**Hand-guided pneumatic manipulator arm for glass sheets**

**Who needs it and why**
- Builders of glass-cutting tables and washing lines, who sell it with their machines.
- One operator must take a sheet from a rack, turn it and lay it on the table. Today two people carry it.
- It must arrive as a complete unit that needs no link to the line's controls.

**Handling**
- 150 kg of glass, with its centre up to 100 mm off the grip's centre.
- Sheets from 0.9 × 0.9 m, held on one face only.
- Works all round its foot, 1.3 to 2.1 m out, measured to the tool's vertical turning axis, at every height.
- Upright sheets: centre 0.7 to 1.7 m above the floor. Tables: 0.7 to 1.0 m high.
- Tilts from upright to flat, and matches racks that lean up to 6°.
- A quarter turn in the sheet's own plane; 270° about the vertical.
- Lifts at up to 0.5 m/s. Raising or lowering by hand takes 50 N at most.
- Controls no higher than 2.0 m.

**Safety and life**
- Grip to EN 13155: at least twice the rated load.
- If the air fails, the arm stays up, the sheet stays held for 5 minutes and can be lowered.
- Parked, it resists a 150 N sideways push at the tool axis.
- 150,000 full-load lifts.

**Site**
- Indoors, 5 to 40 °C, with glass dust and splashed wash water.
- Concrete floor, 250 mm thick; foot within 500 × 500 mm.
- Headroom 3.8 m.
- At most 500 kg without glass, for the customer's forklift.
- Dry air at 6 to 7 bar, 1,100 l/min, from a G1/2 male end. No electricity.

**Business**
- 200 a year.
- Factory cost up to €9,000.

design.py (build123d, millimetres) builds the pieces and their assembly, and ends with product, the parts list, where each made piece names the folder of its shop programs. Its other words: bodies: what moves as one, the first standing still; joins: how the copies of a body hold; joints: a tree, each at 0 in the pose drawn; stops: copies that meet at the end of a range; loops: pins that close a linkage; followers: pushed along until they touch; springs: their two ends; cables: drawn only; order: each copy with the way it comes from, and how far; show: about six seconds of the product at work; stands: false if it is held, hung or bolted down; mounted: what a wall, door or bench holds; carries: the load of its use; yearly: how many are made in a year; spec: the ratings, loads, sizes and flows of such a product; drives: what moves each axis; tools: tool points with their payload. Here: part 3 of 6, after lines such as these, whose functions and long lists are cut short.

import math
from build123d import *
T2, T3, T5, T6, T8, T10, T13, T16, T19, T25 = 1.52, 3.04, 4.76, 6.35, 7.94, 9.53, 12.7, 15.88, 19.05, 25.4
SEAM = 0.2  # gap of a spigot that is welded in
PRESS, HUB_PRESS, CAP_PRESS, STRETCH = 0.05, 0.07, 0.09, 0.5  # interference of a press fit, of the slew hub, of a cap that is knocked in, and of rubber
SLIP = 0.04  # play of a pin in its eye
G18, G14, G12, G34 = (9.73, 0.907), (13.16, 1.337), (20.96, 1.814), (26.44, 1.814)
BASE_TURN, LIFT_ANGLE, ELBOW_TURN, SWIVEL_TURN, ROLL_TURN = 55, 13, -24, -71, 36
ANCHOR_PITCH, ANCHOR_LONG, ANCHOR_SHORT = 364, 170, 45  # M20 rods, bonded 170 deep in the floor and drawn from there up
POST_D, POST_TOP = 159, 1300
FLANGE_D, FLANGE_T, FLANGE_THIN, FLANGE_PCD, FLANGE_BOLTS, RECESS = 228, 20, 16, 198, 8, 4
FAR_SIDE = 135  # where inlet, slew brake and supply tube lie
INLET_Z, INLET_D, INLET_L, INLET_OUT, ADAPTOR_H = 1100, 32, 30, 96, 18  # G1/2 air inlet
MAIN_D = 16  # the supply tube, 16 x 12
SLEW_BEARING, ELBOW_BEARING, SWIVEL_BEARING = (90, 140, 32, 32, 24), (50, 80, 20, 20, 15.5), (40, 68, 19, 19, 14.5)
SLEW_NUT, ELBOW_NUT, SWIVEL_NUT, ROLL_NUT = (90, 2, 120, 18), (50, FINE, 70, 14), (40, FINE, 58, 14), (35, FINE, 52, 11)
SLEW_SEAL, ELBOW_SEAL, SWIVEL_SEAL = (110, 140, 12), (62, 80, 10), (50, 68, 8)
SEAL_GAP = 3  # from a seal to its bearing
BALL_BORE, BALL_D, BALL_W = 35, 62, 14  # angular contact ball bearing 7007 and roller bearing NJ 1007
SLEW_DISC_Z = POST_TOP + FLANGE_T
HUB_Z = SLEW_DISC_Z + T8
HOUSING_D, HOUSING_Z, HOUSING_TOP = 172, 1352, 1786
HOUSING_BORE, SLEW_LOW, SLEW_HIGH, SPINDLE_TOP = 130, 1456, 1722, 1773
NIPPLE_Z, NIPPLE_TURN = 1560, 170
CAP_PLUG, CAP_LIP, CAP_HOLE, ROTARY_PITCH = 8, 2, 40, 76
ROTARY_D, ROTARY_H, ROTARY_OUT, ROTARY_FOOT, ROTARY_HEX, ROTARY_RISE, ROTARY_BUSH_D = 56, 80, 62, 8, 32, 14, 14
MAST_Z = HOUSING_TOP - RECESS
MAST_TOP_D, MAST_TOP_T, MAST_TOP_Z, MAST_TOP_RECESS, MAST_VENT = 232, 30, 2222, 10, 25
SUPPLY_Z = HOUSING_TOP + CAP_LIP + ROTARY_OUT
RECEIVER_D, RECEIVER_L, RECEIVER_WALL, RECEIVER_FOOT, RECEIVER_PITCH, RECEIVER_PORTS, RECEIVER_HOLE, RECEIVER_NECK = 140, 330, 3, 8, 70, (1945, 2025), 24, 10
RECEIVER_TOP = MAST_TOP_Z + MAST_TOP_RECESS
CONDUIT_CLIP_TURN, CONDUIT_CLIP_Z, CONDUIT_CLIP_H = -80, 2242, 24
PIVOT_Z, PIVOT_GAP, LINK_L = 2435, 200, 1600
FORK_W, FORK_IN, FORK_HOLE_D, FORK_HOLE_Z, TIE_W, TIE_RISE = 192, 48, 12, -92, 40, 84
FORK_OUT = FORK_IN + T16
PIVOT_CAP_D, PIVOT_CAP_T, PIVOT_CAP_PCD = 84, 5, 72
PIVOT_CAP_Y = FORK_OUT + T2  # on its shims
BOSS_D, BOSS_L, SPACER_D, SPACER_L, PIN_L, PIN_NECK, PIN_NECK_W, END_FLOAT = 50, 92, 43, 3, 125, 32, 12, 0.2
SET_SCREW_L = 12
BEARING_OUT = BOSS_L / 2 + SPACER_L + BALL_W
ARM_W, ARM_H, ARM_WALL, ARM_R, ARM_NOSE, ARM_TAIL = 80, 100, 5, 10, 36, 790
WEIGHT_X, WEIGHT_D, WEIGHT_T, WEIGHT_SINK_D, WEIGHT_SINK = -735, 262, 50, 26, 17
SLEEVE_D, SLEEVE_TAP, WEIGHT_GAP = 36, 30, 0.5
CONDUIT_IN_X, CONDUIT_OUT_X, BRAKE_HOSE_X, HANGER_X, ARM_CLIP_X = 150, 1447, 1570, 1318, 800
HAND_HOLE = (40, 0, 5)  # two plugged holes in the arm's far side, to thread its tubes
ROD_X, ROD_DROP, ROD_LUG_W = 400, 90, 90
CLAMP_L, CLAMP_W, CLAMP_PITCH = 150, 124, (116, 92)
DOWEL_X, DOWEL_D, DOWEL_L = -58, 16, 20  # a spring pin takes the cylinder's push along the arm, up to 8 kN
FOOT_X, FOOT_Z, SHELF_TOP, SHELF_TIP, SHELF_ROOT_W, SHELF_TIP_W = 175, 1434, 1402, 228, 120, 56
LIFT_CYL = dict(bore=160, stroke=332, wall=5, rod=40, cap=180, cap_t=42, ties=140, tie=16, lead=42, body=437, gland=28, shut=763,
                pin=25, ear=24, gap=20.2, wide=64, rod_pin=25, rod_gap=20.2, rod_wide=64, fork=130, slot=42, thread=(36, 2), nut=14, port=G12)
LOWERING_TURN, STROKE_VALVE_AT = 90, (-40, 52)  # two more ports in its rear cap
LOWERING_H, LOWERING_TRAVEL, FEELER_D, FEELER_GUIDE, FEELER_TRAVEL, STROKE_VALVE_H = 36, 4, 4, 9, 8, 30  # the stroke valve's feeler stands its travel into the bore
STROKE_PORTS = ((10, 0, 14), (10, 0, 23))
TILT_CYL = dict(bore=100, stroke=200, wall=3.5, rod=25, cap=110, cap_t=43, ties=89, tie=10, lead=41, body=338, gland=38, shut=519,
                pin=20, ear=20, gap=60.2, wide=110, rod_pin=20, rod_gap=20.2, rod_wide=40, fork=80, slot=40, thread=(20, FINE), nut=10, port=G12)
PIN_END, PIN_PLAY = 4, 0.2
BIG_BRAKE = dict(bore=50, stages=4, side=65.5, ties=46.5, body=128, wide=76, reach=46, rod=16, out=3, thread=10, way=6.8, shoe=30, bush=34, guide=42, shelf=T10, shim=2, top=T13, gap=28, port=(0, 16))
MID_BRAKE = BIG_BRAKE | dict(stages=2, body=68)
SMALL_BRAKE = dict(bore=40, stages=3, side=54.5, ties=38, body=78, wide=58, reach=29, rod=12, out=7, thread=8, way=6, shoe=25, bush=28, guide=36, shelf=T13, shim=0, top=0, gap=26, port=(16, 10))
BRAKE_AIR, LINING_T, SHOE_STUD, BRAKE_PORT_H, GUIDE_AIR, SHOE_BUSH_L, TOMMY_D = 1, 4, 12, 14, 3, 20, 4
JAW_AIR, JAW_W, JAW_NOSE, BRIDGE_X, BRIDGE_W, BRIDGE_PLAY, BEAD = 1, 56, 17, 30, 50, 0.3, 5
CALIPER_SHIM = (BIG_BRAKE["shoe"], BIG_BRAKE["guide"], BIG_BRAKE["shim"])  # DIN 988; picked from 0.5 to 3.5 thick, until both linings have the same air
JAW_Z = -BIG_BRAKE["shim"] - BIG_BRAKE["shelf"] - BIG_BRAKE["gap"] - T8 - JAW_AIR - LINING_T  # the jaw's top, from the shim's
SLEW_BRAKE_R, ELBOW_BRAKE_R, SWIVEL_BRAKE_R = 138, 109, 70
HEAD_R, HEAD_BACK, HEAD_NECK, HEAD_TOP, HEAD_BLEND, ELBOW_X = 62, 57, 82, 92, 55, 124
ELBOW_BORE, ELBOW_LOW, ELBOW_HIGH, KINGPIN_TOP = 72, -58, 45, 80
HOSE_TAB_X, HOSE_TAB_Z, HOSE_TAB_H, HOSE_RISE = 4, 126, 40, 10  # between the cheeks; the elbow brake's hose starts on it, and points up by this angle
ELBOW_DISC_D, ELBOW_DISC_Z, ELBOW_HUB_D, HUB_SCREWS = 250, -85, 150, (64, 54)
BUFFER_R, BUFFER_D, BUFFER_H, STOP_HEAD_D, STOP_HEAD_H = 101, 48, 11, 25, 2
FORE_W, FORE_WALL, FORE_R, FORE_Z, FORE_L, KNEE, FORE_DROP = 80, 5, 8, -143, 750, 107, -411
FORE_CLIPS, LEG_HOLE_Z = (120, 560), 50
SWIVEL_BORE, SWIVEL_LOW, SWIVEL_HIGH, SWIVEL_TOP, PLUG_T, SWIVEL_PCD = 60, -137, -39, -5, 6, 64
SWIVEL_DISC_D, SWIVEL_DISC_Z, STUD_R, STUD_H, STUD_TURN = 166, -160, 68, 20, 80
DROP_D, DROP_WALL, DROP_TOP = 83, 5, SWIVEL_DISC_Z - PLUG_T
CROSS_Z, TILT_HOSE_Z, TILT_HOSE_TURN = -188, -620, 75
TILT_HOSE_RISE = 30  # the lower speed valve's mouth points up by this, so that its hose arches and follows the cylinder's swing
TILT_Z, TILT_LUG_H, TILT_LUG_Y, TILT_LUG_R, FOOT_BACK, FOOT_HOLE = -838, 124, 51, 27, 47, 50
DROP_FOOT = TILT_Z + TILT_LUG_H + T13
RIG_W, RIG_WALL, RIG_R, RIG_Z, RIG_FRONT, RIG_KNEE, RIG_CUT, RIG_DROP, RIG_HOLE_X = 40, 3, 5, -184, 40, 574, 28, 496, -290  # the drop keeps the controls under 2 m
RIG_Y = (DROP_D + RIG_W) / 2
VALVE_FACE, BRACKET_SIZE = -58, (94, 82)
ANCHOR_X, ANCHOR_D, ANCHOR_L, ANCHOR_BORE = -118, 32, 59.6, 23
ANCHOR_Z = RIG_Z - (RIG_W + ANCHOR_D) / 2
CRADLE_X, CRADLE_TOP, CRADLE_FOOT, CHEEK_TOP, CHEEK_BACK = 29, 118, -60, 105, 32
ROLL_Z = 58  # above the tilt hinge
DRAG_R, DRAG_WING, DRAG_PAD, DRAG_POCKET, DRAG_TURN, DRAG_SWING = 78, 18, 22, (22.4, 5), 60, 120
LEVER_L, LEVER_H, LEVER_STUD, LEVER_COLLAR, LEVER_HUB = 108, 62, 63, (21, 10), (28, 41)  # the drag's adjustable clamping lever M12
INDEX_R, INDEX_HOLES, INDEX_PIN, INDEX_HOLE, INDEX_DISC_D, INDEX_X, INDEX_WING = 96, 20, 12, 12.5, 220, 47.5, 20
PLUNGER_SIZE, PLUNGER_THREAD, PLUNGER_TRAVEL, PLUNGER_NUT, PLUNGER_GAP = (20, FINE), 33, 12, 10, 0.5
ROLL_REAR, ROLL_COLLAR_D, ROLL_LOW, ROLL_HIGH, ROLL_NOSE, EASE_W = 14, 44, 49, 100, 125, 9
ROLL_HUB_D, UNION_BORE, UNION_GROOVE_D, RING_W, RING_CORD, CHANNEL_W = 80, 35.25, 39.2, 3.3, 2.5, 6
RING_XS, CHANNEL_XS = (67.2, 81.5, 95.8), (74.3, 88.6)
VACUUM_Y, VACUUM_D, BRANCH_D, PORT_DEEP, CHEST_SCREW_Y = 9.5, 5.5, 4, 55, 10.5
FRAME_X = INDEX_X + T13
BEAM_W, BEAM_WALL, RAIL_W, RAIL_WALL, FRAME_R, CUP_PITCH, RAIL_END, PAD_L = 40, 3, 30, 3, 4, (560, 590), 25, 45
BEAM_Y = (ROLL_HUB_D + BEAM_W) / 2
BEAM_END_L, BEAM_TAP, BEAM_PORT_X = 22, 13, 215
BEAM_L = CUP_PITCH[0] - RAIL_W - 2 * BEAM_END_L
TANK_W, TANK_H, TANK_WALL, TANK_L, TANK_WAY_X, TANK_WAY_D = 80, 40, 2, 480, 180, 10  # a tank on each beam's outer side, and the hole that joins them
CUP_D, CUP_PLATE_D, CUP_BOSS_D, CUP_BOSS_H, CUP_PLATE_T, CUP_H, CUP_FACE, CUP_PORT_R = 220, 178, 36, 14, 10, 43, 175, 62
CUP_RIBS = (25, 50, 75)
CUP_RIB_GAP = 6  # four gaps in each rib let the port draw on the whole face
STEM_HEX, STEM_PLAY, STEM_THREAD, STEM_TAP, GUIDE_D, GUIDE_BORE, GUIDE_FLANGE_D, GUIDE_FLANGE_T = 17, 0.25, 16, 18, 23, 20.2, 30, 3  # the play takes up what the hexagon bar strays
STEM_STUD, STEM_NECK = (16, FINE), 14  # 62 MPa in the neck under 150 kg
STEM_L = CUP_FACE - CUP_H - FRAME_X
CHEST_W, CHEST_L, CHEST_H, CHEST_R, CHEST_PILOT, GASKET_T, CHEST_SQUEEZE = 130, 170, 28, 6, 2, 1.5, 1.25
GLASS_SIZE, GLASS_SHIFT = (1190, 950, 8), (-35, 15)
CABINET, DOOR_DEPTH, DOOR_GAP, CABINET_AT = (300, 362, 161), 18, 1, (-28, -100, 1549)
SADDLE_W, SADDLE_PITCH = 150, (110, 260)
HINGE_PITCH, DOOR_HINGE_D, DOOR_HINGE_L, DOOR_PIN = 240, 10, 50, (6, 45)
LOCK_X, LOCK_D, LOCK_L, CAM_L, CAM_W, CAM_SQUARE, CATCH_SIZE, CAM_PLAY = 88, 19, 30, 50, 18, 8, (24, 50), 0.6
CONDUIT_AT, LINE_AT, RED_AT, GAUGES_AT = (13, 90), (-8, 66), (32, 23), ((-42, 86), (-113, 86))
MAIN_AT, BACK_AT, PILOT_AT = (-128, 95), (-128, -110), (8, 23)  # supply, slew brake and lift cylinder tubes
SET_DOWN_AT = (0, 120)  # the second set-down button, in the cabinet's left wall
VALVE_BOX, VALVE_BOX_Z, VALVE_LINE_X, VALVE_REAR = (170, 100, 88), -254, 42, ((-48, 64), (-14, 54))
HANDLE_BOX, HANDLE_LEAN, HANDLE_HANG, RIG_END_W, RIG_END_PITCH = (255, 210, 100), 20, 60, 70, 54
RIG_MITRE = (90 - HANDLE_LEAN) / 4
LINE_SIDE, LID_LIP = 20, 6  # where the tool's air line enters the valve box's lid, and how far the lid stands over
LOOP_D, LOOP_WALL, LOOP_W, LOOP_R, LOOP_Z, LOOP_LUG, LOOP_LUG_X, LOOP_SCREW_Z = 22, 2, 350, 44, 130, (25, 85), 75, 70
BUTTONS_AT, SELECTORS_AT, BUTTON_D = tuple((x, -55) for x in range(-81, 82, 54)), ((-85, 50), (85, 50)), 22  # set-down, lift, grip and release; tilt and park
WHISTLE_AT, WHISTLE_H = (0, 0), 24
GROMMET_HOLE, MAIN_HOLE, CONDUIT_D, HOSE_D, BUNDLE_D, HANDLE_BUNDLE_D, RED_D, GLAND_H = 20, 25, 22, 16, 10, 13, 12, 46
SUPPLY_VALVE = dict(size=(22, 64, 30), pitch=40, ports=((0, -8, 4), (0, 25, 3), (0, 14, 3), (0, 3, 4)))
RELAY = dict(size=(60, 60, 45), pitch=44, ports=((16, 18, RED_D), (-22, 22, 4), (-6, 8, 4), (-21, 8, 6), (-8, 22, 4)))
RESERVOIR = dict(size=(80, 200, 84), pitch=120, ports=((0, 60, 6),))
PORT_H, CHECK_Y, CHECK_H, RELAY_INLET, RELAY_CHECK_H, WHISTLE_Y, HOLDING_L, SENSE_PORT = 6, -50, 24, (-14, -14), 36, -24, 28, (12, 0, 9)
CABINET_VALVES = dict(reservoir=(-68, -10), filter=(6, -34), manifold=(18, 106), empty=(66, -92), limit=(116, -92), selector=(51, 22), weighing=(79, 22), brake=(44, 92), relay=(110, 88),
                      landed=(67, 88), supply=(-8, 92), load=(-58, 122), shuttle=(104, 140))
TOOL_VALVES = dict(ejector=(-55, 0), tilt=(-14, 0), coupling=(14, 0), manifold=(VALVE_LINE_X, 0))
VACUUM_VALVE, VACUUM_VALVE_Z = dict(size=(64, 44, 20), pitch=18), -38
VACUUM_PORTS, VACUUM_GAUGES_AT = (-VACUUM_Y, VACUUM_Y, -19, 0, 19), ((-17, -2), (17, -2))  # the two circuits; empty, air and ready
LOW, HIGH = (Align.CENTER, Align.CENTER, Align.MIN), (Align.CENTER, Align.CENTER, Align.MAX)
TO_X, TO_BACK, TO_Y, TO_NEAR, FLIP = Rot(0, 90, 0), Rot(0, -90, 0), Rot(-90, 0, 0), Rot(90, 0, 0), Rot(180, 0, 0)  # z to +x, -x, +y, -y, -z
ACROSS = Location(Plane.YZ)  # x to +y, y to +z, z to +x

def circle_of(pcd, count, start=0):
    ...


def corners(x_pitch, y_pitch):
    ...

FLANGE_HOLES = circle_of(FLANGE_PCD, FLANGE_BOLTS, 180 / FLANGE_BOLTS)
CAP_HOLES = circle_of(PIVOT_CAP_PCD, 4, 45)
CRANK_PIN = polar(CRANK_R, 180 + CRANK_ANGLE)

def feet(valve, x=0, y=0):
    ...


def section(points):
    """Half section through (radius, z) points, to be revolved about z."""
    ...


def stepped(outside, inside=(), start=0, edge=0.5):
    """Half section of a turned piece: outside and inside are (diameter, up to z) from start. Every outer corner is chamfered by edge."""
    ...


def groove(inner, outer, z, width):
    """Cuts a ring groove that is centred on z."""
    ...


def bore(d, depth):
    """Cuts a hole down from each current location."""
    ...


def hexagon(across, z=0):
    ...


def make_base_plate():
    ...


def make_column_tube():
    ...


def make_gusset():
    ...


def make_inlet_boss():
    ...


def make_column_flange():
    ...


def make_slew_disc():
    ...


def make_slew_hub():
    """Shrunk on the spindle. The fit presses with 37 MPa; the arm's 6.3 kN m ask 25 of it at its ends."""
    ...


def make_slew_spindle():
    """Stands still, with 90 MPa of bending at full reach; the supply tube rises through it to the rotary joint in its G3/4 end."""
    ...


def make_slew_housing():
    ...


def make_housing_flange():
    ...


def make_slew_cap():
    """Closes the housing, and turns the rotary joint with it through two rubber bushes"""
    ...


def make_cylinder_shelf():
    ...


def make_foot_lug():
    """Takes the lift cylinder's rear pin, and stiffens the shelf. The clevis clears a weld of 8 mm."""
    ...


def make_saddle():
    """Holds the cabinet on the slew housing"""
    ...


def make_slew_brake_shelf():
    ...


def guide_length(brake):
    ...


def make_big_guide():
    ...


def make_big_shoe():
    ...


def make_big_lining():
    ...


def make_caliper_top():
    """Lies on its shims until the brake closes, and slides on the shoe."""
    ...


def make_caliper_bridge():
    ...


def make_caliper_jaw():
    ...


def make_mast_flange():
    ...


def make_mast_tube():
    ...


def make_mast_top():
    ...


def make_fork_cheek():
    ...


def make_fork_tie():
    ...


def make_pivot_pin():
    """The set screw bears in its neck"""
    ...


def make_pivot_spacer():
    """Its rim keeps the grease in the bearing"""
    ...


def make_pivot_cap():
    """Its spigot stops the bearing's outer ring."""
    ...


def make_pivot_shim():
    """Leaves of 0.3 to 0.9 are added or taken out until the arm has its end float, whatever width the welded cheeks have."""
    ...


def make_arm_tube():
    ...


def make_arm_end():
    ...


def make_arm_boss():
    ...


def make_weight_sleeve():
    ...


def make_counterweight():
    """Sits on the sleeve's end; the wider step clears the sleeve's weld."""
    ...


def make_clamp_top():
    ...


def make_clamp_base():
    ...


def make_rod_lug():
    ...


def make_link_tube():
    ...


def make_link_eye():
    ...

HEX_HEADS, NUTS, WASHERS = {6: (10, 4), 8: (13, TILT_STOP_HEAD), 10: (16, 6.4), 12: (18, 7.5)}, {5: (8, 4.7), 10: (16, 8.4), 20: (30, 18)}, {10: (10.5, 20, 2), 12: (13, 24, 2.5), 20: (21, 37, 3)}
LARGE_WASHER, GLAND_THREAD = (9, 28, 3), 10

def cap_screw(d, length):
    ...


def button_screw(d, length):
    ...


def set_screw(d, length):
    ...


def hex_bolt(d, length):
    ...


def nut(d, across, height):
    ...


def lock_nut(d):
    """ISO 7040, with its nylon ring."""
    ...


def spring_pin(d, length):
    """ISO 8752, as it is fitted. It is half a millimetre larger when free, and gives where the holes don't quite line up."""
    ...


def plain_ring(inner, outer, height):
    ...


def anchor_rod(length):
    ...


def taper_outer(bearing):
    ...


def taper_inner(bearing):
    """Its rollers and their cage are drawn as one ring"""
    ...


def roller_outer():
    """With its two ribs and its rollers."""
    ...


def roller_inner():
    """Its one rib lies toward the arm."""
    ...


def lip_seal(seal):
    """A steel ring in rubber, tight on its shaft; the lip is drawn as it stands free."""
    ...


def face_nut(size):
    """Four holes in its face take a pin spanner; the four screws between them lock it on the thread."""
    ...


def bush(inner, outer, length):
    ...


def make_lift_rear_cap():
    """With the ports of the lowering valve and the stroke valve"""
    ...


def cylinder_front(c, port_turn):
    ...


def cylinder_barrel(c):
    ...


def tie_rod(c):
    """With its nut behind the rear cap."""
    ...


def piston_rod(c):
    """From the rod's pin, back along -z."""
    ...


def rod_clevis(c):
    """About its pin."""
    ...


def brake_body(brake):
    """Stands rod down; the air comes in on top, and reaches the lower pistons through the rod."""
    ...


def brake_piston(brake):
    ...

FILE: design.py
def make_rotary_stem():
    """The standing part of the rotary air joint; z = 0 on the slew cap, over which a spanner reaches its hexagon."""
    seat = SPINDLE_TOP - HOUSING_TOP - CAP_LIP
    with BuildPart() as stem:
        revolve(stepped([(G34[0], seat), (30, ROTARY_OUT - 10)], start=seat - 15), Axis.Z)
        extrude(hexagon(ROTARY_HEX, seat), ROTARY_RISE - 0.5 - seat)
        Hole(MAIN_D / 2)
    return stem.part


def make_rotary_body():
    with BuildPart() as body:
        with BuildSketch(Plane.XY.offset(ROTARY_RISE)):
            SlotCenterToCenter(ROTARY_PITCH, 24, rotation=90)
            with GridLocations(0, ROTARY_PITCH, 1, 2):
                Circle(ROTARY_BUSH_D / 2, mode=Mode.SUBTRACT)
        extrude(amount=ROTARY_FOOT)
        revolve(stepped([(ROTARY_D, ROTARY_H)], start=ROTARY_RISE, edge=2), Axis.Z)
        with Locations(FLIP):
            bore(30.1, ROTARY_OUT + 8)
        with Locations(Pos(ROTARY_D / 2, 0, ROTARY_OUT) * TO_X):
            bore(MAIN_D, ROTARY_D / 2)
    return body.part


def gland(thread, hose, height):
    """Screws into a wall at z = 0 and grips a conduit or hose."""
    with BuildPart() as body:
        revolve(stepped([(thread, 0), (thread + 6, height)], start=-GLAND_THREAD, edge=1), Axis.Z)
        extrude(hexagon(thread + 7), 7)
        Hole(min(hose, thread - 5) / 2 + 0.2)
        with Locations((0, 0, height)):
            bore(hose + 0.4, height - 8)
    return body.part


def grommet(wall, hole=GROMMET_HOLE):
    """A soft lip snaps through the hole."""
    r = hole / 2
    with BuildPart() as ring:
        revolve(section([(r - 2.5, 2), (r - 2.5, -wall - 3), (r - 0.5, -wall - 3), (r + 0.8, -wall - 0.6), (r + 0.8, -wall), (r, -wall), (r, 0), (r + 2.5, 0), (r + 2.5, 1), (r + 1.5, 2)]), Axis.Z)
    return ring.part


def guard_bush(hole, way, length):
    with BuildPart() as sleeve:
        revolve(stepped([(hole + STRETCH, 0), (hole + 3, 1.5)], [(way, 1.5)], start=-length), Axis.Z)
    return sleeve.part


def tube_clip(height, d=8):
    """An eye for a line or conduit, on an M5 stud; the line runs along x."""
    with BuildPart() as clip:
        revolve(stepped([(5, 0), (10, height - d / 2 - 1)], start=-5), Axis.Z)
        with Locations(Pos(0, 0, height) * TO_X):
            Cylinder(d / 2 + 3, 14)
            Hole(d / 2 + 0.2)
    return clip.part


def make_grease_nipple():
    with BuildPart() as nipple:
        revolve(stepped([(8, 0), (5, 8), (6.5, 12)], start=-6, edge=1), Axis.Z)
        extrude(hexagon(9), 3.5)
        Hole(1)
    return nipple.part


def straight_fitting(thread, length, across, height, way):
    """An adaptor, silencer or push-in fitting, with a pipe thread down from z = 0."""
    with BuildPart() as fitting:
        revolve(stepped([(thread[0], 0), (across - 1, height)], start=-length, edge=0.8), Axis.Z)
        extrude(hexagon(across), 0.4 * height)
        Hole(way / 2)
    return fitting.part


def elbow_fitting(thread, tube, neck=0):
    """Push-in elbow; its tube leaves along +x at elbow_end()."""
    reach, _, height = elbow_end(tube, neck)
    with BuildPart() as fitting:
        revolve(stepped([(thread[0], 0), (tube + 7, height + tube / 2 + 4)], start=-7, edge=0.8), Axis.Z)
        extrude(hexagon(max(thread[0] + 3, tube + 8)), 5 + neck)
        with Locations(Pos(reach, 0, height) * TO_X):
            Cylinder(tube / 2 + 2.5, reach, align=HIGH)
            bore(tube, reach)
        with Locations((0, 0, height)):
            bore(0.7 * tube, height + 7)
    return fitting.part


def elbow_end(tube, neck=0):
    return 12 + tube, 0, 9 + tube / 2 + neck


BLOCKING_PILOT = (14, 0, 30)


def make_blocking_valve():
    """Its pilot tube leaves beside the main one."""
    reach, _, height = BLOCKING_PILOT
    with BuildPart() as valve:
        add(elbow_fitting(G12, RED_D))
        with Locations((0, 0, height + 5)):
            Cylinder(6, 11, align=HIGH)
        with Locations(Pos(reach, 0, height) * TO_X):
            Cylinder(4.5, reach, align=HIGH)
            bore(4, reach)
    return valve.part


def make_lowering_valve():
    """Its air leaves through the throttle and the silencer on its side."""
    with BuildPart() as valve:
        add(straight_fitting(G12, 12, 27, LOWERING_H, 8))
        with Locations(Pos(28, 0, 0.7 * LOWERING_H) * TO_X):
            Cylinder(6, 18, align=HIGH)
            bore(1.5, 28)
        with Locations(Pos(0, 0, -12) * FLIP):
            bore(12, 12)
    return valve.part


def make_lowering_button():
    """With its poppet, which the cylinder's air holds shut."""
    with BuildPart() as button:
        revolve(stepped([(11, 0), (5, 0.8 * LOWERING_H), (8 - SLIP, LOWERING_H + LOWERING_TRAVEL), (24, LOWERING_H + LOWERING_TRAVEL + 6)], start=-3), Axis.Z)
    return button.part


def make_stroke_valve():
    """Screws into the rear cap from behind; its sleeve guides the feeler up to the bore."""
    with BuildPart() as valve:
        revolve(stepped([(FEELER_GUIDE, -10), (G14[0], 0)], start=1 - LIFT_CYL["cap_t"]), Axis.Z)
        extrude(hexagon(17), STROKE_VALVE_H)
        for at in STROKE_PORTS:
            with Locations(Pos(at) * TO_X):
                Cylinder(4, 6, align=HIGH)
                bore(3, at[0])
        with Locations((0, 0, STROKE_VALVE_H - 4)):
            bore(FEELER_D + SLIP, STROKE_VALVE_H + LIFT_CYL["cap_t"])
    return valve.part


def make_stroke_feeler():
    """The piston pushes it in over its last 8 mm, and the valve changes over after 2 of them."""
    with BuildPart() as feeler:
        revolve(stepped([(FEELER_D, STROKE_PORTS[0][2] - 4)], start=-LIFT_CYL["cap_t"] - FEELER_TRAVEL), Axis.Z)
    return feeler.part


def make_inlet_adaptor():
    with BuildPart() as adaptor:
        add(straight_fitting(G12, 14, 27, ADAPTOR_H, MAIN_D))
        with Locations((0, 0, ADAPTOR_H)):
            bore(G12[0], 12)
    return adaptor.part


TAP_L, TAP_MALE, TAP_FEMALE, TAP_HEX, TAP_BORE, TAP_BALL, TAP_STEM, TAP_NECK, TAP_H, TAP_REACH, TAP_VENT = 48, 10.5, 11, 25, 10, 14, 5, 18.5, 30, 26, 2


def make_shut_off_body():
    """Mini ball valve G1/2 along x, about its ball."""
    shoulder = TAP_MALE - TAP_L / 2
    with BuildPart() as body:
        with Locations(Pos(-TAP_L / 2, 0, 0) * TO_X):
            Cylinder(G12[0] / 2, TAP_L, align=LOW)
        with Locations(Pos(shoulder, 0, 0) * TO_X):
            Cylinder(TAP_HEX / 2 - 0.5, TAP_L - TAP_MALE, align=LOW)
        for start, length in ((shoulder, 5), (TAP_L / 2 - TAP_FEMALE - 2, TAP_FEMALE + 2)):
            with BuildSketch(Plane.YZ.offset(start)):
                RegularPolygon(TAP_HEX / 2, 6, major_radius=False)
            extrude(amount=length)
        Cylinder(TAP_STEM, TAP_NECK, align=LOW)
        with Locations(Pos(TAP_L / 2, 0, 0) * TO_X):
            bore(TAP_BORE, TAP_L)
            bore(G12[0], TAP_FEMALE)
        Sphere(TAP_BALL / 2 + 0.15, mode=Mode.SUBTRACT)
        Cylinder(TAP_STEM / 2 + 0.1, TAP_H, align=LOW, mode=Mode.SUBTRACT)
        with Locations(TO_NEAR):
            bore(TAP_VENT, TAP_HEX)
    return body.part


def make_shut_off_handle():
    """With its ball, drawn open. Shut, its side hole vents the machine."""
    with BuildPart() as handle:
        Sphere(TAP_BALL / 2)
        Cylinder(TAP_STEM / 2, TAP_H, align=LOW)
        with Locations(Pos(TAP_L / 2, 0, 0) * TO_X):
            bore(TAP_BORE, TAP_L)
        with Locations(TO_Y):
            bore(TAP_VENT, TAP_BALL)
        with BuildSketch(Plane.XY.offset(TAP_NECK + 0.3)):
            Circle(TAP_STEM)
            SlotOverall(TAP_REACH, 5.5)
        extrude(amount=TAP_H - TAP_NECK - 0.3)
    return handle.part


BRANCH_H, BRANCH_PITCH = 26, 12


def make_branch_fitting():
    with BuildPart() as fitting:
        revolve(stepped([(G18[0], 0), (13, 8)], start=-7, edge=0.8), Axis.Z)
        with BuildSketch(Plane.XY.offset(7)):
            SlotCenterToCenter(2 * BRANCH_PITCH, 14, rotation=90)
        extrude(amount=BRANCH_H - 7)
        with Locations(*[(0, side * BRANCH_PITCH, BRANCH_H) for side in (-1, 0, 1)]):
            bore(8, 16)
        with Locations(Pos(0, BRANCH_PITCH, 13) * TO_Y):
            bore(5, 2 * BRANCH_PITCH)
        with Locations((0, 0, 13)):
            bore(6, 20)
    return fitting.part


GAUGE, SMALL_GAUGE, GAUGE_SOCKET = (39, 34), (30, 26), 22  # diameter and height


def gauge_case(d, height):
    with BuildPart() as case:
        revolve(stepped([(G18[0], 0), (14, 8), (d, height)], start=-10, edge=1), Axis.Z)
        with Locations((0, 0, height)):
            bore(d - 8, 3)
        groove(d - 10, d - 5, height - 2.5, 1)
    return case.part


def gauge_dial(d, height):
    with BuildPart() as dial:
        with Locations((0, 0, height - 3)):
            Cylinder(d / 2 - 2.5, 1, align=LOW)
        with Locations((0, 0, height - 2)):
            with Locations(Rot(0, 0, 37) * Pos(0, d / 8, 0)):
                Box(1.2, d / 2 - 1.5, 0.8, align=LOW)
            with PolarLocations(d / 2 - 5, 11, -45, 297):
                Box(3, 0.6, 0.3, align=HIGH, mode=Mode.SUBTRACT)
    return dial.part


def make_gauge_socket():
    with BuildPart() as socket:
        extrude(hexagon(14), GAUGE_SOCKET)
        Hole(4 / 2)
        with Locations(FLIP):
            bore(G18[0], 10)
    return socket.part


def valve_ports(valve):
    """Adds a valve's push-in ports, and cuts the tapped holes in its base."""
    height = valve["size"][2]
    for x, y, tube in valve["ports"]:
        with Locations((x, y, height + PORT_H)):
            Cylinder(tube / 2 + 2.5, PORT_H + 4, align=HIGH)
            bore(tube, 14)
    with Locations(*[Pos(x, y) * FLIP for x, y in feet(valve)]):
        bore(4, 10)


def block_valve(valve):
    with BuildPart() as body:
        Box(*valve["size"], align=LOW)
        chamfer(body.edges().filter_by(Axis.Y), 2)
        valve_ports(valve)
    return body.part

def regulator(valve, knob, bowl=0):
    """A regulator with its bonnet and knob toward +y, and a filter bowl toward -y."""
    width, length, height = valve["size"]
    with BuildPart() as body:
        add(block_valve(valve))
        with Locations(Pos(0, length / 2, height / 2) * TO_Y):
            Cylinder(0.42 * width, knob / 2, align=LOW)
            Cylinder(0.34 * width, knob, align=LOW)
        if bowl:
            with Locations(Pos(0, -length / 2, height / 2) * TO_NEAR):
                Cylinder(0.4 * width, bowl - 12, align=LOW)
                Cylinder(5, bowl, align=LOW)
    return body.part


def make_reservoir():
    d, length, height = RESERVOIR["size"]
    with BuildPart() as tank:
        with Locations(Pos(0, 0, height - d / 2) * TO_Y):
            Cylinder(d / 2, length)
        fillet(tank.edges().filter_by(GeomType.CIRCLE), d / 4)
        with Locations(*feet(RESERVOIR)):
            Box(d / 2, 16, 14, align=LOW)
        with Locations((0, CHECK_Y, height + PORT_H)):
            Cylinder(12, 16, align=HIGH)
            bore(G14[0], 12)
        valve_ports(RESERVOIR)
        with Locations(Pos(0, 0, height - d / 2) * TO_Y):
            Cylinder(d / 2 - 7, length - 24, mode=Mode.SUBTRACT)
    return tank.part


RECEIVER_FEET = circle_of(RECEIVER_PITCH, 2, -FAR_SIDE)


def make_receiver():
    """Hangs down from its two tapped feet."""
    with BuildPart() as tank:
        for wall, mode in ((0, Mode.ADD), (RECEIVER_WALL, Mode.SUBTRACT)):
            with BuildSketch(Plane.XZ):
                with Locations((0, -RECEIVER_FOOT - RECEIVER_L / 2)):
                    RectangleRounded(RECEIVER_D - 2 * wall, RECEIVER_L - 2 * wall, RECEIVER_D / 6 - wall)
                split(bisect_by=Plane.YZ)
            revolve(axis=Axis.Z, mode=mode)
        with Locations(*RECEIVER_FEET):
            Cylinder(10, 2 * RECEIVER_FOOT, align=HIGH)
            bore(8, 12)
        with Locations(*[Pos(RECEIVER_D / 2 + 1, 0, z - RECEIVER_TOP) * TO_X for z in RECEIVER_PORTS]):
            Cylinder(11, 10, align=HIGH)
            bore(G14[0], 10)
    return tank.part


BUTTON_BODY, TWO_PORTS, THREE_PORTS, FOUR_PORTS = (30, 40, 40), ((0, -10), (0, 10)), ((0, -10), (-7, 10), (7, 10)), corners(14, 20)


def panel_valve(lever, mouths=TWO_PORTS):
    """A hand valve for a 22 mm hole, with a button or a lever; z = 0 behind the panel."""
    with BuildPart() as valve:
        Box(*BUTTON_BODY, align=HIGH)
        revolve(stepped([(BUTTON_D, 10), (BUTTON_D - 4, 15)], edge=1), Axis.Z)
        if lever:
            Box(6, BUTTON_D - 3, 28, align=LOW)
        with Locations(*[Pos(x, y, -BUTTON_BODY[2]) * FLIP for x, y in mouths]):
            bore(3, 10)
    return valve.part


def hinge_half(fixed):
    """A knuckle about its middle; its leaf is welded to a wall that lies along +x."""
    half, r = DOOR_HINGE_L / 2, DOOR_HINGE_D / 2
    with BuildPart() as barrel:
        revolve(stepped([(DOOR_HINGE_D, half / 2)], start=-half / 2, edge=1), Axis.Z)
        with Locations((r - 1.5, r + 2 if fixed else -r - 2, 0)):
            Box(3, DOOR_HINGE_D + 2, half - 4)
        Hole(DOOR_PIN[0] / 2 + (-0.01 if fixed else 0.05))
    return barrel.part


def make_lock_body():
    with BuildPart() as body:
        revolve(stepped([(LOCK_D, 0), (LOCK_D + 4, 4)], [(13.1, 4)], start=-LOCK_L, edge=0.8), Axis.Z)
    return body.part


def make_lock_plug():
    """With its key."""
    with BuildPart() as plug:
        revolve(stepped([(16, -LOCK_L - 0.2), (13, 4)], start=-LOCK_L - 2), Axis.Z)
        with Locations((0, 0, -LOCK_L - 2)):
            Box(CAM_SQUARE, CAM_SQUARE, T3 - 0.2, align=HIGH)
        with Locations(Pos(0, 0, 0.2 - LOCK_L - 2 - T3) * FLIP):
            bore(5, 10)
        with Locations(Pos(0, 0, 14) * TO_X):
            Cylinder(11, 2)
    return plug.part


def make_plunger_body():
    with BuildPart() as body:
        revolve(stepped([(PLUNGER_SIZE[0], 0)], start=-PLUNGER_THREAD, edge=0.8), Axis.Z)
        extrude(hexagon(22), 10)
        Hole(INDEX_PIN / 2 + 0.03)
    return body.part


def make_plunger_pin():
    with BuildPart() as pin:
        revolve(stepped([(INDEX_PIN, 10), (22, 28), (33, 42)], start=-PLUNGER_THREAD - PLUNGER_TRAVEL, edge=2.5), Axis.Z)
    return pin.part


def make_drag_screw():
    """The clamping lever's insert; its stud runs down from z = 0, and its teeth are left off"""
    hub_d, hub_h = LEVER_HUB
    with BuildPart() as screw:
        revolve(stepped([(12, 0), LEVER_COLLAR, (0.6 * hub_d, hub_h / 2), (0.25 * hub_d, hub_h - 5), (0.45 * hub_d, hub_h - 1)], start=-LEVER_STUD, edge=1), Axis.Z)
    return screw.part


def make_drag_lever():
    """Lifted off its teeth, it is set back to where the hand has room."""
    (hub_d, hub_h), seat = LEVER_HUB, LEVER_COLLAR[1]
    with BuildPart() as lever:
        for x, z, wide, thick in ((0, hub_h - 12, 17, 14), (0.3 * LEVER_L, hub_h - 6, 15, 12), (0.65 * LEVER_L, LEVER_H - 12, 18, 12), (LEVER_L, LEVER_H - 6, 19, 11)):
            with BuildSketch(Plane.YZ.offset(x)):
                with Locations((0, z)):
                    Ellipse(wide / 2, thick / 2)
        loft()
        revolve(stepped([(hub_d, hub_h)], start=seat, edge=2), Axis.Z)
        revolve(stepped([(0.6 * hub_d + SEAM, hub_h / 2 + SEAM), (0.25 * hub_d + SEAM, hub_h - 12), (0.45 * hub_d + SEAM, hub_h)], edge=0), Axis.Z, mode=Mode.SUBTRACT)
    return lever.part


def make_whistle():
    with BuildPart() as whistle:
        add(straight_fitting(G18, 9, 14, WHISTLE_H, 4))
        with Locations((7, 0, 0.7 * WHISTLE_H)):
            Box(11, 7, 4, mode=Mode.SUBTRACT)
    return whistle.part


def make_supply_valve():
    with BuildPart() as valve:
        add(block_valve(SUPPLY_VALVE))
        with Locations((0, WHISTLE_Y, SUPPLY_VALVE["size"][2])):
            bore(G18[0], 11)
    return valve.part


def make_relay_valve():
    with BuildPart() as valve:
        add(block_valve(RELAY))
        with Locations((*RELAY_INLET, RELAY["size"][2])):
            bore(G12[0], 14)
    return valve.part


def make_vacuum_valve():
    _, length, height = VACUUM_VALVE["size"]
    with BuildPart() as valve:
        Box(*VACUUM_VALVE["size"], align=LOW)
        chamfer(valve.edges().filter_by(Axis.Z), 2)
        with Locations(*[Pos(x, length / 2, height / 2) * TO_Y for x in VACUUM_PORTS]):
            bore(3, 10)
        with Locations(*[(x, y, height) for x, y in VACUUM_GAUGES_AT]):
            bore(G18[0], 11)
        with Locations(*[Pos(x, y) * FLIP for x, y in feet(VACUUM_VALVE)]):
            bore(4, 10)
    return valve.part


def make_holding_valve():
    """Its side port reads the cups' side of its seat, through an orifice."""
    with BuildPart() as valve:
        add(straight_fitting(G18, 7, 14, HOLDING_L, 6))
        with Locations(Pos(SENSE_PORT) * TO_X):
            Cylinder(3.5, 8, align=HIGH)
            bore(3, 7)
            bore(0.4, SENSE_PORT[0])
    return valve.part


def make_cup():
    """Rubber pad on an aluminium backing plate; z = 0 at its boss, the lip at CUP_H."""
    back, lip = CUP_BOSS_H + CUP_PLATE_T, CUP_D / 2
    with BuildPart() as cup:
        revolve(section([(0, 0), (CUP_BOSS_D / 2, 0), (CUP_BOSS_D / 2 + 4, CUP_BOSS_H), (CUP_PLATE_D / 2 - 2, CUP_BOSS_H), (CUP_PLATE_D / 2, CUP_BOSS_H + 2), (CUP_PLATE_D / 2, back),
                         (lip - 14, back + 2), (lip, CUP_H - 3), (lip, CUP_H), (lip - 8, CUP_H), (lip - 24, CUP_H - 6), (0, CUP_H - 6)]), Axis.Z)
        for r in CUP_RIBS:  # ribs that carry the glass
            revolve(section([(r - 3, CUP_H - 7), (r + 3, CUP_H - 7), (r + 2, CUP_H - 1), (r - 2, CUP_H - 1)]), Axis.Z)
        with Locations((0, 0, CUP_H - 6)), PolarLocations(CUP_RIBS[1], 4):
            Box(CUP_RIBS[-1] - CUP_RIBS[0] + 2 * CUP_RIB_GAP, CUP_RIB_GAP, CUP_H, align=LOW, mode=Mode.SUBTRACT)
        with Locations(FLIP):
            bore(STEM_STUD[0], STEM_THREAD + 3)
        with Locations(Pos(CUP_PORT_R, 0, CUP_BOSS_H) * FLIP):
            bore(G18[0], 9)
            bore(VACUUM_D, CUP_H)
    return cup.part


def make_tube_plug():
    """Its ribs are drawn as one plain spigot"""
    with BuildPart() as plug:
        with BuildSketch():
            RectangleRounded(RIG_W, RIG_W, RIG_R)
        extrude(amount=4)
        with BuildSketch():
            RectangleRounded(RIG_W - 2 * RIG_WALL + CAP_PRESS, RIG_W - 2 * RIG_WALL + CAP_PRESS, RIG_R - RIG_WALL + CAP_PRESS / 2)
        extrude(amount=-14)
    return plug.part


def make_glass():
    with BuildPart() as sheet:
        Box(*GLASS_SIZE, align=LOW)
    return sheet.part


# Where the links stand

def spot(frame, x=0, y=0, z=0):
    return [round(v, 3) for v in (frame * Pos(x, y, z)).position]


def way(frame, x=0, y=0, z=0):
    return [round(v, 6) for v in ((frame * Pos(x, y, z)).position - frame.position).normalized()]


def aimed(frame, rear, front):
    """Frames at a cylinder's two pins, with z from the rear one to the front one."""
    run = Vector(front) - Vector(rear)
    barrel = frame * Pos(rear) * Rot(0, math.degrees(math.atan2(run.X, run.Z)), 0)
    return barrel, barrel * Pos(0, 0, run.length), run.length


def upright(frame, y, thickness):
    """Places a plate in the frame's xz plane, centred on y."""
    return frame * Pos(0, y + thickness / 2, 0) * TO_NEAR


def at_each(frame, places, z=0, turn=Pos()):
    return [frame * Pos(x, y, z) * turn for x, y in places]


def both_sides(frame, y=0):
    """Frames at -y and +y, with z outward."""
    return [frame * Pos(0, -y, 0) * TO_NEAR, frame * Pos(0, y, 0) * TO_Y]


def height(z, frame=Pos()):
    return frame * Pos(0, 0, z)


FLOOR = Pos()
BASE, FAR = Rot(0, 0, BASE_TURN), Rot(0, 0, FAR_SIDE)
FORK = height(PIVOT_Z)
ARM, LINK = FORK * Rot(0, LIFT_ANGLE, 0), height(PIVOT_GAP, FORK) * Rot(0, LIFT_ANGLE, 0)
HEAD = Pos((ARM * Pos(LINK_L, 0, 0)).position)
ELBOW = HEAD * Pos(ELBOW_X, 0, 0)
FOREARM = ELBOW * Rot(0, 0, ELBOW_TURN)
ROOT = height(FORE_Z - FORE_W / 2, FOREARM)
SWIVEL = FOREARM * Pos(FORE_L, 0, FORE_DROP)
TOOL = SWIVEL * Rot(0, 0, SWIVEL_TURN)
TILT = height(TILT_Z, TOOL)
ROLL = height(ROLL_Z, TILT) * ACROSS
FRAME = ROLL * Rot(0, 0, ROLL_TURN)
RIG = TOOL * Pos(0, RIG_Y, RIG_Z)
RIG_SLOPE = RIG * Pos(RIG_CUT - RIG_KNEE, 0, 0) * Rot(0, 0, 180) * Rot(0, 2 * RIG_MITRE, 0)
RIG_BEND = RIG * Pos(-RIG_KNEE, 0, 0) * Rot(0, 0, 180) * Rot(0, 90 - HANDLE_LEAN, 0)
HANDLE = RIG_BEND * Pos(RIG_DROP + T6 + HANDLE_BOX[1] / 2, 0, -HANDLE_HANG) * Rot(0, 0, 90)
VALVES = TOOL * Pos(0, VALVE_FACE - VALVE_BOX[0] / 2, VALVE_BOX_Z) * Rot(0, 0, 90)
BOX = Pos(CABINET_AT) * TO_NEAR
DOOR = height(CABINET[2] + DOOR_GAP + DOOR_DEPTH, BOX)
LOCK = DOOR * Pos(LOCK_X, 0, 0)
BOARD = height(T2 + T5, BOX)
CLAMP = ARM * Pos(ROD_X, 0, 0)
LIFT_BARREL, LIFT_ROD, LIFT_SPAN = aimed(FLOOR, (FOOT_X, 0, FOOT_Z), spot(CLAMP, z=-ROD_DROP))
TILT_BARREL, TILT_ROD, TILT_SPAN = aimed(TOOL, (ANCHOR_X, RIG_Y, ANCHOR_Z), (CRANK_PIN[0], RIG_Y, TILT_Z + CRANK_PIN[1]))
TILT_PORT_TURNS = (-90, 90)

PIVOTS = [FORK, height(PIVOT_GAP, FORK), HEAD, height(PIVOT_GAP, HEAD)]
PIVOT_SIDES = [side for pivot in PIVOTS for side in both_sides(pivot)]
ARM_ENDS = [ARM, ARM * Pos(LINK_L, 0, 0)]
EYES = [LINK * TO_NEAR, LINK * Pos(LINK_L, 0, 0) * TO_NEAR * Rot(0, 0, 180)]
ANCHORS = at_each(BASE, corners(ANCHOR_PITCH, ANCHOR_PITCH))
ANCHORS.insert(0, ANCHORS.pop(2))  # the long one first

# Each brake's shelf, seen from its joint's axis, and its cylinder on the shelf
SLEW_SHELF = height(HUB_Z + BIG_BRAKE["gap"], FAR)
ELBOW_SHELF = height(ELBOW_DISC_Z + T8 + MID_BRAKE["gap"], ELBOW)
SWIVEL_SHELF = height(SWIVEL_DISC_Z + T8 + SMALL_BRAKE["gap"], SWIVEL * FAR)
CALIPER_SEATS = [SLEW_SHELF * Pos(SLEW_BRAKE_R, 0, BIG_BRAKE["shelf"]), ELBOW_SHELF * Pos(ELBOW_BRAKE_R, 0, MID_BRAKE["shelf"])]
CALIPERS = [height(BIG_BRAKE["shim"], at) for at in CALIPER_SEATS]
SLEW_BRAKE, ELBOW_BRAKE = [height(BIG_BRAKE["top"], at) for at in CALIPERS]
SWIVEL_BRAKE = SWIVEL_SHELF * Pos(SWIVEL_BRAKE_R, 0, SMALL_BRAKE["shelf"])
BIG_GUIDES = [height(-guide_length(BIG_BRAKE), at) for at in CALIPER_SEATS]
SMALL_GUIDE = height(-guide_length(SMALL_BRAKE), SWIVEL_BRAKE)
ELBOW_STOP = FOREARM * Pos(-BUFFER_R, 0, ELBOW_DISC_Z + T8)


def bearing_pair(frame, bearing, low, high):
    """Two taper roller bearings, back to back: the lower one's inner ring on low, the upper one's outer ring on high."""
    return [height(low + bearing[2], frame) * FLIP, height(high, frame)]


def port(barrel, c, front, turn=0):
    return barrel * Rot(0, 0, turn) * Pos(c["cap"] / 2, 0, c["lead"] + (c["body"] - c["cap_t"] / 2 if front else c["cap_t"] / 2)) * TO_X


def ties(barrel, c):
    return at_each(barrel, corners(c["ties"], c["ties"]), c["lead"])


def clips(frame, grip):
    return both_sides(frame, (grip + PIN_PLAY) / 2)


SLEW_PAIR = bearing_pair(FLOOR, SLEW_BEARING, SLEW_LOW, SLEW_HIGH)
ELBOW_PAIR = bearing_pair(ELBOW, ELBOW_BEARING, ELBOW_LOW, ELBOW_HIGH)
SWIVEL_PAIR = bearing_pair(SWIVEL, SWIVEL_BEARING, SWIVEL_LOW, SWIVEL_HIGH)
PIVOT_SEATS = [height(BEARING_OUT - BALL_W, side) for side in PIVOT_SIDES]
BALL_SEATS = [height(z, ROLL) for z in (ROLL_LOW, ROLL_HIGH)]
ROTARY = height(HOUSING_TOP + CAP_LIP, FAR)
INLET = FAR * Pos(INLET_OUT, 0, INLET_Z) * TO_X
SHUT_OFF = FAR * Pos(INLET_OUT + ADAPTOR_H + TAP_L / 2 - TAP_MALE, 0, INLET_Z)
BLOCKING, LOWERING = port(LIFT_BARREL, LIFT_CYL, False) * Rot(0, 0, 180), port(LIFT_BARREL, LIFT_CYL, False, LOWERING_TURN)
STROKE_VALVE = LIFT_BARREL * Pos(*STROKE_VALVE_AT, LIFT_CYL["lead"]) * Rot(0, 0, 90) * FLIP
RECEIVER_ELBOWS = [FAR * Pos(RECEIVER_D / 2 + 1, 0, z) * TO_X * Rot(0, 0, turn) for z, turn in zip(RECEIVER_PORTS, (65, 235))]
ROTARY_SCREWS = at_each(ROTARY, [(0, -ROTARY_PITCH / 2), (0, ROTARY_PITCH / 2)])
HAND_HOLES = [ARM * Pos(x, ARM_W / 2, 0) * TO_Y for x in (CONDUIT_IN_X, CONDUIT_OUT_X)]
CONDUIT_CLIP = Rot(0, 0, CONDUIT_CLIP_TURN) * Pos(MAST_TOP_D / 2, 0, CONDUIT_CLIP_Z) * TO_X
TILT_ELBOWS = [port(TILT_BARREL, TILT_CYL, False, TILT_PORT_TURNS[0]) * Rot(0, 0, -90), port(TILT_BARREL, TILT_CYL, True, TILT_PORT_TURNS[1]) * Rot(0, 0, 90 - TILT_HOSE_RISE)]
CABINET_TOP, CABINET_SIDE = BOX * Pos(0, CABINET[1] / 2, 0), BOX * Pos(CABINET[0] / 2, 0, 0)
CONDUIT_GLANDS = [CABINET_TOP * Pos(CONDUIT_AT[0], 0, CONDUIT_AT[1]) * TO_Y, ARM * Pos(CONDUIT_IN_X, -ARM_W / 2, 0) * TO_NEAR, ARM * Pos(CONDUIT_OUT_X, 0, -ARM_H / 2) * FLIP, ROOT * FLIP]
HOSE_TAB = HEAD * Pos(HOSE_TAB_X, 0, HOSE_TAB_Z) * Rot(0, 90 - HOSE_RISE, 0)
HOSE_GLAND = height(T6, HOSE_TAB)
TUBE_GLANDS = [CABINET_SIDE * Pos(0, *RED_AT) * TO_X, TOOL * Rot(0, 0, TILT_HOSE_TURN) * Pos(DROP_D / 2, 0, TILT_HOSE_Z) * TO_X]
MAIN_GROMMET, SET_DOWN = BOX * Pos(MAIN_AT) * FLIP, BOX * Pos(T2 - CABINET[0] / 2, *SET_DOWN_AT) * TO_BACK
GROMMETS = [BOX * Pos(BACK_AT) * FLIP, CABINET_TOP * Pos(LINE_AT[0], 0, LINE_AT[1]) * TO_Y,
            *[VALVES * Pos(x, VALVE_BOX[1] / 2, z) * TO_Y for x, z in VALVE_REAR], VALVES * Pos(VALVE_LINE_X, -LINE_SIDE, VALVE_BOX[2] + T2)]
RIG_GROMMET = RIG * Pos(RIG_HOLE_X, -RIG_W / 2, 0) * TO_NEAR
GUARDS = [VALVES * Pos(VALVE_BOX[0] / 2 - T2, 0, CROSS_Z - VALVE_BOX_Z) * TO_BACK, HANDLE * Pos(0, HANDLE_BOX[1] / 2 - T2 - T6, HANDLE_HANG) * TO_NEAR]
SMALL_GUARDS = [SWIVEL * Pos(0, FORE_W / 2, LEG_HOLE_Z) * TO_Y, CABINET_SIDE * Pos(0, *PILOT_AT) * TO_X, ARM * Pos(BRAKE_HOSE_X, 0, ARM_H / 2)]
LARGE_GUARDS = [FAR * Pos(POST_D / 2, 0, SUPPLY_Z) * TO_X, height(DROP_FOOT - T13, TOOL) * FLIP]
PANEL = height(HANDLE_BOX[2] + T2, HANDLE)
GAUGES = [CABINET_SIDE * Pos(0, y, z) * TO_X for y, z in GAUGES_AT]
WHISTLE = PANEL * Pos(*WHISTLE_AT, 0)
HANDLE_FLOOR = height(T2 + T5, HANDLE)
HANGER, HANGER_H, CLIP_H = ARM * Pos(HANGER_X, 0, -ARM_H / 2) * FLIP, 22, 8
LINE_CLIPS = [ARM * Pos(ARM_CLIP_X, ARM_W / 2, 0) * TO_Y, *[ROOT * Pos(x, 0, 0) * FLIP for x in FORE_CLIPS]]
# The cabinet's knuckles lie over and under the door's two, so that it can't be lifted off
DOOR_HINGES = [BOX * Pos(-(CABINET[0] + DOOR_HINGE_D) / 2, side * HINGE_PITCH / 2, CABINET[2] + DOOR_GAP / 2) * TO_Y for side in (-1, 1)]
CABINET_KNUCKLES, DOOR_KNUCKLES = [[height(outer * side * DOOR_HINGE_L / 4, at) for side, at in zip((-1, 1), DOOR_HINGES)] for outer in (1, -1)]
LOOP_LUGS = [HANDLE * Pos(x, y, LOOP_SCREW_Z) * (TO_Y * Rot(0, 0, 180) if y > 0 else TO_NEAR) for x, y in corners(2 * LOOP_LUG_X, HANDLE_BOX[1])]
PLUNGER = ROLL * Pos(-INDEX_R, 0, INDEX_X - PLUNGER_GAP - PLUNGER_THREAD) * FLIP
DRAG_SHOE = ROLL * Pos(DRAG_R, 0, INDEX_X - LINING_T - T3)
DRAG = height(-LEVER_STUD, DRAG_SHOE) * Rot(0, 0, DRAG_TURN) * FLIP
CHEST = height(ROLL_NOSE - CHEST_PILOT, ROLL)
FRAME_MIDDLE = height(FRAME_X + RAIL_W / 2, FRAME)
BEAMS = [FRAME_MIDDLE * Rot(0, 0, turn) * Pos(0, -BEAM_Y, 0) for turn in (0, 180)]
TANKS = [beam * Pos(0, -(BEAM_W + TANK_W) / 2, (TANK_H - RAIL_W) / 2) for beam in BEAMS]
BEAM_ELBOWS = [beam * Pos(BEAM_PORT_X, BEAM_W / 2, 0) * TO_Y * Rot(0, 0, 180) for beam in BEAMS]
BEAM_ENDS = [FRAME_MIDDLE * Pos(x, y, 0) * Rot(0, 0, 0 if x > 0 else 180) * ACROSS for x, y in corners(BEAM_L, 2 * BEAM_Y)]
STEMS = [FRAME * Pos(x, y, FRAME_X) * Rot(0, 0, -90 if y > 0 else 90) for x, y in corners(*CUP_PITCH)]
CUP_ELBOWS = [stem * Pos(CUP_PORT_R, 0, STEM_L + CUP_BOSS_H) * FLIP for stem in STEMS]
BRANCHES = [FRAME * Pos(side * ROLL_HUB_D / 2, 0, x) * Rot(0, side * 90, 0) for side, x in zip((-1, 1), CHANNEL_XS)]
SPINDLE_PORTS = at_each(ROLL, [(-VACUUM_Y, 0), (VACUUM_Y, 0)], ROLL_REAR, FLIP * Rot(0, 0, 90))
VACUUM_BLOCK = ROLL * Pos(0, VACUUM_VALVE_Z - ROLL_Z, CRADLE_X) * Rot(0, 180, 0)
VACUUM_GAUGES = at_each(VACUUM_BLOCK, VACUUM_GAUGES_AT, VACUUM_VALVE["size"][2])


def on_board(*names):
    return at_each(BOARD, [CABINET_VALVES[name] for name in names])


def in_valve_box(*names):
    return at_each(VALVES, [TOOL_VALVES[name] for name in names], T2)


def many(piece, places):
    return [place * piece for place in places]


if __name__ == "__main__":
    assembly = Compound(children=[
        BASE * make_base_plate(),  # Base plate-1
        height(T19, FAR) * make_column_tube(),  # Column tube-1
        *many(make_gusset(), [upright(BASE * Rot(0, 0, 45 + 90 * k) * Pos(POST_D / 2, 0, T19), 0, T10) for k in range(4)]),  # Gusset
        height(POST_TOP) * make_column_flange(),  # Column flange-1
        height(-INLET_L, INLET) * make_inlet_boss(),  # Inlet boss-1
        INLET * make_inlet_adaptor(),  # Inlet adaptor-1
        SHUT_OFF * make_shut_off_body(),  # Shut-off body-1
        SHUT_OFF * make_shut_off_handle(),  # Shut-off handle-1
        height(ANCHOR_LONG, ANCHORS[0]) * anchor_rod(ANCHOR_LONG),  # Long anchor-1
        *many(anchor_rod(ANCHOR_SHORT), [height(ANCHOR_SHORT, at) for at in ANCHORS[1:]]),  # Anchor
        *many(plain_ring(*WASHERS[20]), [height(T19, at) for at in ANCHORS]),  # Anchor washer
        *many(nut(20, *NUTS[20]), [height(T19 + WASHERS[20][2], at) for at in ANCHORS]),  # Anchor nut
        height(SLEW_DISC_Z) * make_slew_disc(),  # Slew disc-1
        height(HUB_Z) * make_slew_hub(),  # Slew hub-1
        height(HUB_Z) * make_slew_spindle(),  # Slew spindle-1
        *many(cap_screw(12, 45), at_each(FLOOR, FLANGE_HOLES, POST_TOP, FLIP)),  # Column screw
        *many(taper_outer(SLEW_BEARING), SLEW_PAIR),  # Slew bearing outer ring
        *many(taper_inner(SLEW_BEARING), SLEW_PAIR),  # Slew bearing inner ring
        height(SLEW_LOW - SEAL_GAP - SLEW_SEAL[2]) * lip_seal(SLEW_SEAL),  # Slew seal-1
        height(SLEW_HIGH + SLEW_BEARING[2]) * face_nut(SLEW_NUT),  # Slew nut-1
        height(HOUSING_Z) * make_slew_housing(),  # Slew housing-1
        height(MAST_Z - FLANGE_THIN) * make_housing_flange(),  # Housing flange-1
        Rot(0, 0, NIPPLE_TURN) * Pos(HOUSING_D / 2, 0, NIPPLE_Z) * TO_X * make_grease_nipple(),  # Grease nipple-1
        height(HOUSING_TOP, FAR) * make_slew_cap(),  # Slew cap-1
        ROTARY * make_rotary_stem(),  # Rotary joint stem-1
        ROTARY * make_rotary_body(),  # Rotary joint body-1
        *many(plain_ring(6, ROTARY_BUSH_D + STRETCH, ROTARY_RISE + ROTARY_FOOT), ROTARY_SCREWS),  # Rotary joint bush
        *many(cap_screw(6, 30), [height(ROTARY_RISE + ROTARY_FOOT, at) for at in ROTARY_SCREWS]),  # Rotary joint screw
        height(SHELF_TOP - T19) * make_cylinder_shelf(),  # Cylinder shelf-1
        upright(Pos(FOOT_X, 0, FOOT_Z), 0, T16) * make_foot_lug(),  # Foot lug-1
        *many(make_saddle(), [height(CABINET_AT[2] + (side * SADDLE_PITCH[1] - T13) / 2) for side in (-1, 1)]),  # Saddle
        SLEW_SHELF * make_slew_brake_shelf(),  # Slew brake shelf-1
        SLEW_BRAKE * brake_body(BIG_BRAKE),  # Slew brake cylinder-1
        SLEW_BRAKE * brake_piston(BIG_BRAKE),  # Slew brake piston-1
        *many(make_big_guide(), BIG_GUIDES),  # Big guide
        *many(bush(BIG_BRAKE["shoe"], BIG_BRAKE["bush"], SHOE_BUSH_L), [height(SHOE_BUSH_L / 2, at) for at in BIG_GUIDES]),  # Big guide bush
        *many(make_big_shoe(), [height(-BIG_BRAKE["out"], at) for at in (SLEW_BRAKE, ELBOW_BRAKE)]),  # Big shoe
        *many(make_big_lining(), [height(BRAKE_AIR - GUIDE_AIR, at) for at in BIG_GUIDES] + [height(JAW_Z, at) for at in CALIPERS]),  # Big lining
        *many(plain_ring(*CALIPER_SHIM), CALIPER_SEATS),  # Caliper shim
        *many(make_caliper_top(), CALIPERS),  # Caliper top
        *many(make_caliper_bridge(), [at * Pos(BRIDGE_X, 0, 0) * ACROSS for at in CALIPERS]),  # Caliper bridge
        *many(make_caliper_jaw(), [height(JAW_Z - T10, at) for at in CALIPERS]),  # Caliper jaw
        *many(cap_screw(6, 140), at_each(SLEW_BRAKE, corners(BIG_BRAKE["ties"], BIG_BRAKE["ties"]), BIG_BRAKE["body"])),  # Slew brake screw
        *many(cap_screw(6, 80), at_each(ELBOW_BRAKE, corners(MID_BRAKE["ties"], MID_BRAKE["ties"]), MID_BRAKE["body"])),  # Brake screw

        height(MAST_Z) * make_mast_flange(),  # Mast flange-1
        height(MAST_Z + FLANGE_THIN, FAR) * make_mast_tube(),  # Mast tube-1
        height(MAST_TOP_Z, Rot(0, 0, CONDUIT_CLIP_TURN)) * make_mast_top(),  # Mast top-1
        height(RECEIVER_TOP, FAR) * make_receiver(),  # Receiver-1
        *many(cap_screw(8, 30), at_each(FLOOR, circle_of(RECEIVER_PITCH, 2), MAST_TOP_Z + MAST_TOP_T)),  # Receiver screw
        RECEIVER_ELBOWS[0] * elbow_fitting(G14, 8, RECEIVER_NECK),  # Receiver check-1
        RECEIVER_ELBOWS[1] * elbow_fitting(G14, 8, RECEIVER_NECK),  # Receiver elbow-1
        CONDUIT_CLIP * tube_clip(CONDUIT_CLIP_H, CONDUIT_D),  # Conduit clip-1
        *many(make_fork_cheek(), [upright(FORK, side * (FORK_IN + T16 / 2), T16) for side in (-1, 1)]),  # Fork cheek
        height(PIVOT_GAP + TIE_RISE, FORK) * make_fork_tie(),  # Fork tie-1
        *many(cap_screw(12, 30), at_each(FLOOR, FLANGE_HOLES, MAST_Z + FLANGE_THIN)),  # Mast screw
        *many(make_pivot_pin(), [pivot * TO_Y for pivot in PIVOTS]),  # Pivot pin
        *many(make_pivot_spacer(), [height(BOSS_L / 2, side) for side in PIVOT_SIDES]),  # Pivot spacer
        *many(roller_outer(), PIVOT_SEATS),  # Pivot bearing outer ring
        *many(roller_inner(), PIVOT_SEATS),  # Pivot bearing inner ring
        *many(make_pivot_shim(), [height(FORK_OUT, side) for side in PIVOT_SIDES]),  # Pivot shim
        *many(make_pivot_cap(), [height(PIVOT_CAP_Y, side) for side in PIVOT_SIDES]),  # Pivot cap
        *many(button_screw(5, 16), [at for side in PIVOT_SIDES for at in at_each(side, CAP_HOLES, PIVOT_CAP_Y + PIVOT_CAP_T)]),  # Pivot cap screw
        *many(set_screw(6, SET_SCREW_L), [height(PIN_NECK / 2 + SET_SCREW_L, at) for at in (ARM_ENDS[0], EYES[0] * TO_BACK, ARM_ENDS[1], EYES[1] * TO_BACK)]),  # Pin set screw
        ARM * make_arm_tube(),  # Arm tube-1
        *many(make_arm_end(), [ARM * Pos(x, 0, 0) * ACROSS for x in (-ARM_TAIL - T3, LINK_L + ARM_NOSE)]),  # Arm end
        *many(guard_bush(*HAND_HOLE), HAND_HOLES),  # Hand hole plug
        *many(make_arm_boss(), [end * TO_NEAR for end in ARM_ENDS]),  # Arm boss
        ARM * Pos(WEIGHT_X, 0, 0) * TO_NEAR * make_weight_sleeve(),  # Weight sleeve-1
        *many(make_counterweight(), both_sides(ARM * Pos(WEIGHT_X, 0, 0), ARM_W / 2 + WEIGHT_GAP)),  # Counterweight
        *many(cap_screw(16, 50), both_sides(ARM * Pos(WEIGHT_X, 0, 0), ARM_W / 2 + WEIGHT_GAP + WEIGHT_T - WEIGHT_SINK)),  # Weight screw
        height(ARM_H / 2, CLAMP) * make_clamp_top(),  # Clamp top-1
        height(-ARM_H / 2 - T13, CLAMP) * make_clamp_base(),  # Clamp base-1
        upright(height(-ROD_DROP, CLAMP), 0, T16) * make_rod_lug(),  # Rod lug-1
        *many(hex_bolt(10, 140), at_each(CLAMP, corners(*CLAMP_PITCH), -ARM_H / 2 - T13, FLIP)),  # Clamp bolt
        *many(plain_ring(*WASHERS[10]), at_each(CLAMP, corners(*CLAMP_PITCH), ARM_H / 2 + T10)),  # Clamp washer
        *many(lock_nut(10), at_each(CLAMP, corners(*CLAMP_PITCH), ARM_H / 2 + T10 + WASHERS[10][2])),  # Clamp nut
        CLAMP * Pos(DOWEL_X, 0, -ARM_H / 2 - T13) * spring_pin(DOWEL_D, DOWEL_L),  # Clamp dowel-1
        LINK * make_link_tube(),  # Link tube-1
        *many(make_link_eye(), EYES),  # Link eye
        LIFT_BARREL * make_lift_rear_cap(),  # Lift cylinder rear cap-1
        LIFT_BARREL * cylinder_barrel(LIFT_CYL),  # Lift cylinder barrel-1
        LIFT_BARREL * cylinder_front(LIFT_CYL, 0),  # Lift cylinder front cap-1
        *many(tie_rod(LIFT_CYL), ties(LIFT_BARREL, LIFT_CYL)),  # Lift cylinder tie rod
        LIFT_ROD * piston_rod(LIFT_CYL),  # Lift cylinder rod-1
        height(-LIFT_CYL["fork"] - LIFT_CYL["nut"], LIFT_ROD) * nut(36, 50, LIFT_CYL["nut"]),  # Lift rod nut-1
        LIFT_ROD * rod_clevis(LIFT_CYL),  # Lift clevis-1
        BLOCKING * make_blocking_valve(),  # Blocking valve-1
        port(LIFT_BARREL, LIFT_CYL, True) * straight_fitting(G12, 10, 24, 20, 8),  # Rise valve-1
        LOWERING * make_lowering_valve(),  # Lowering valve-1
        LOWERING * make_lowering_button(),  # Lowering button-1
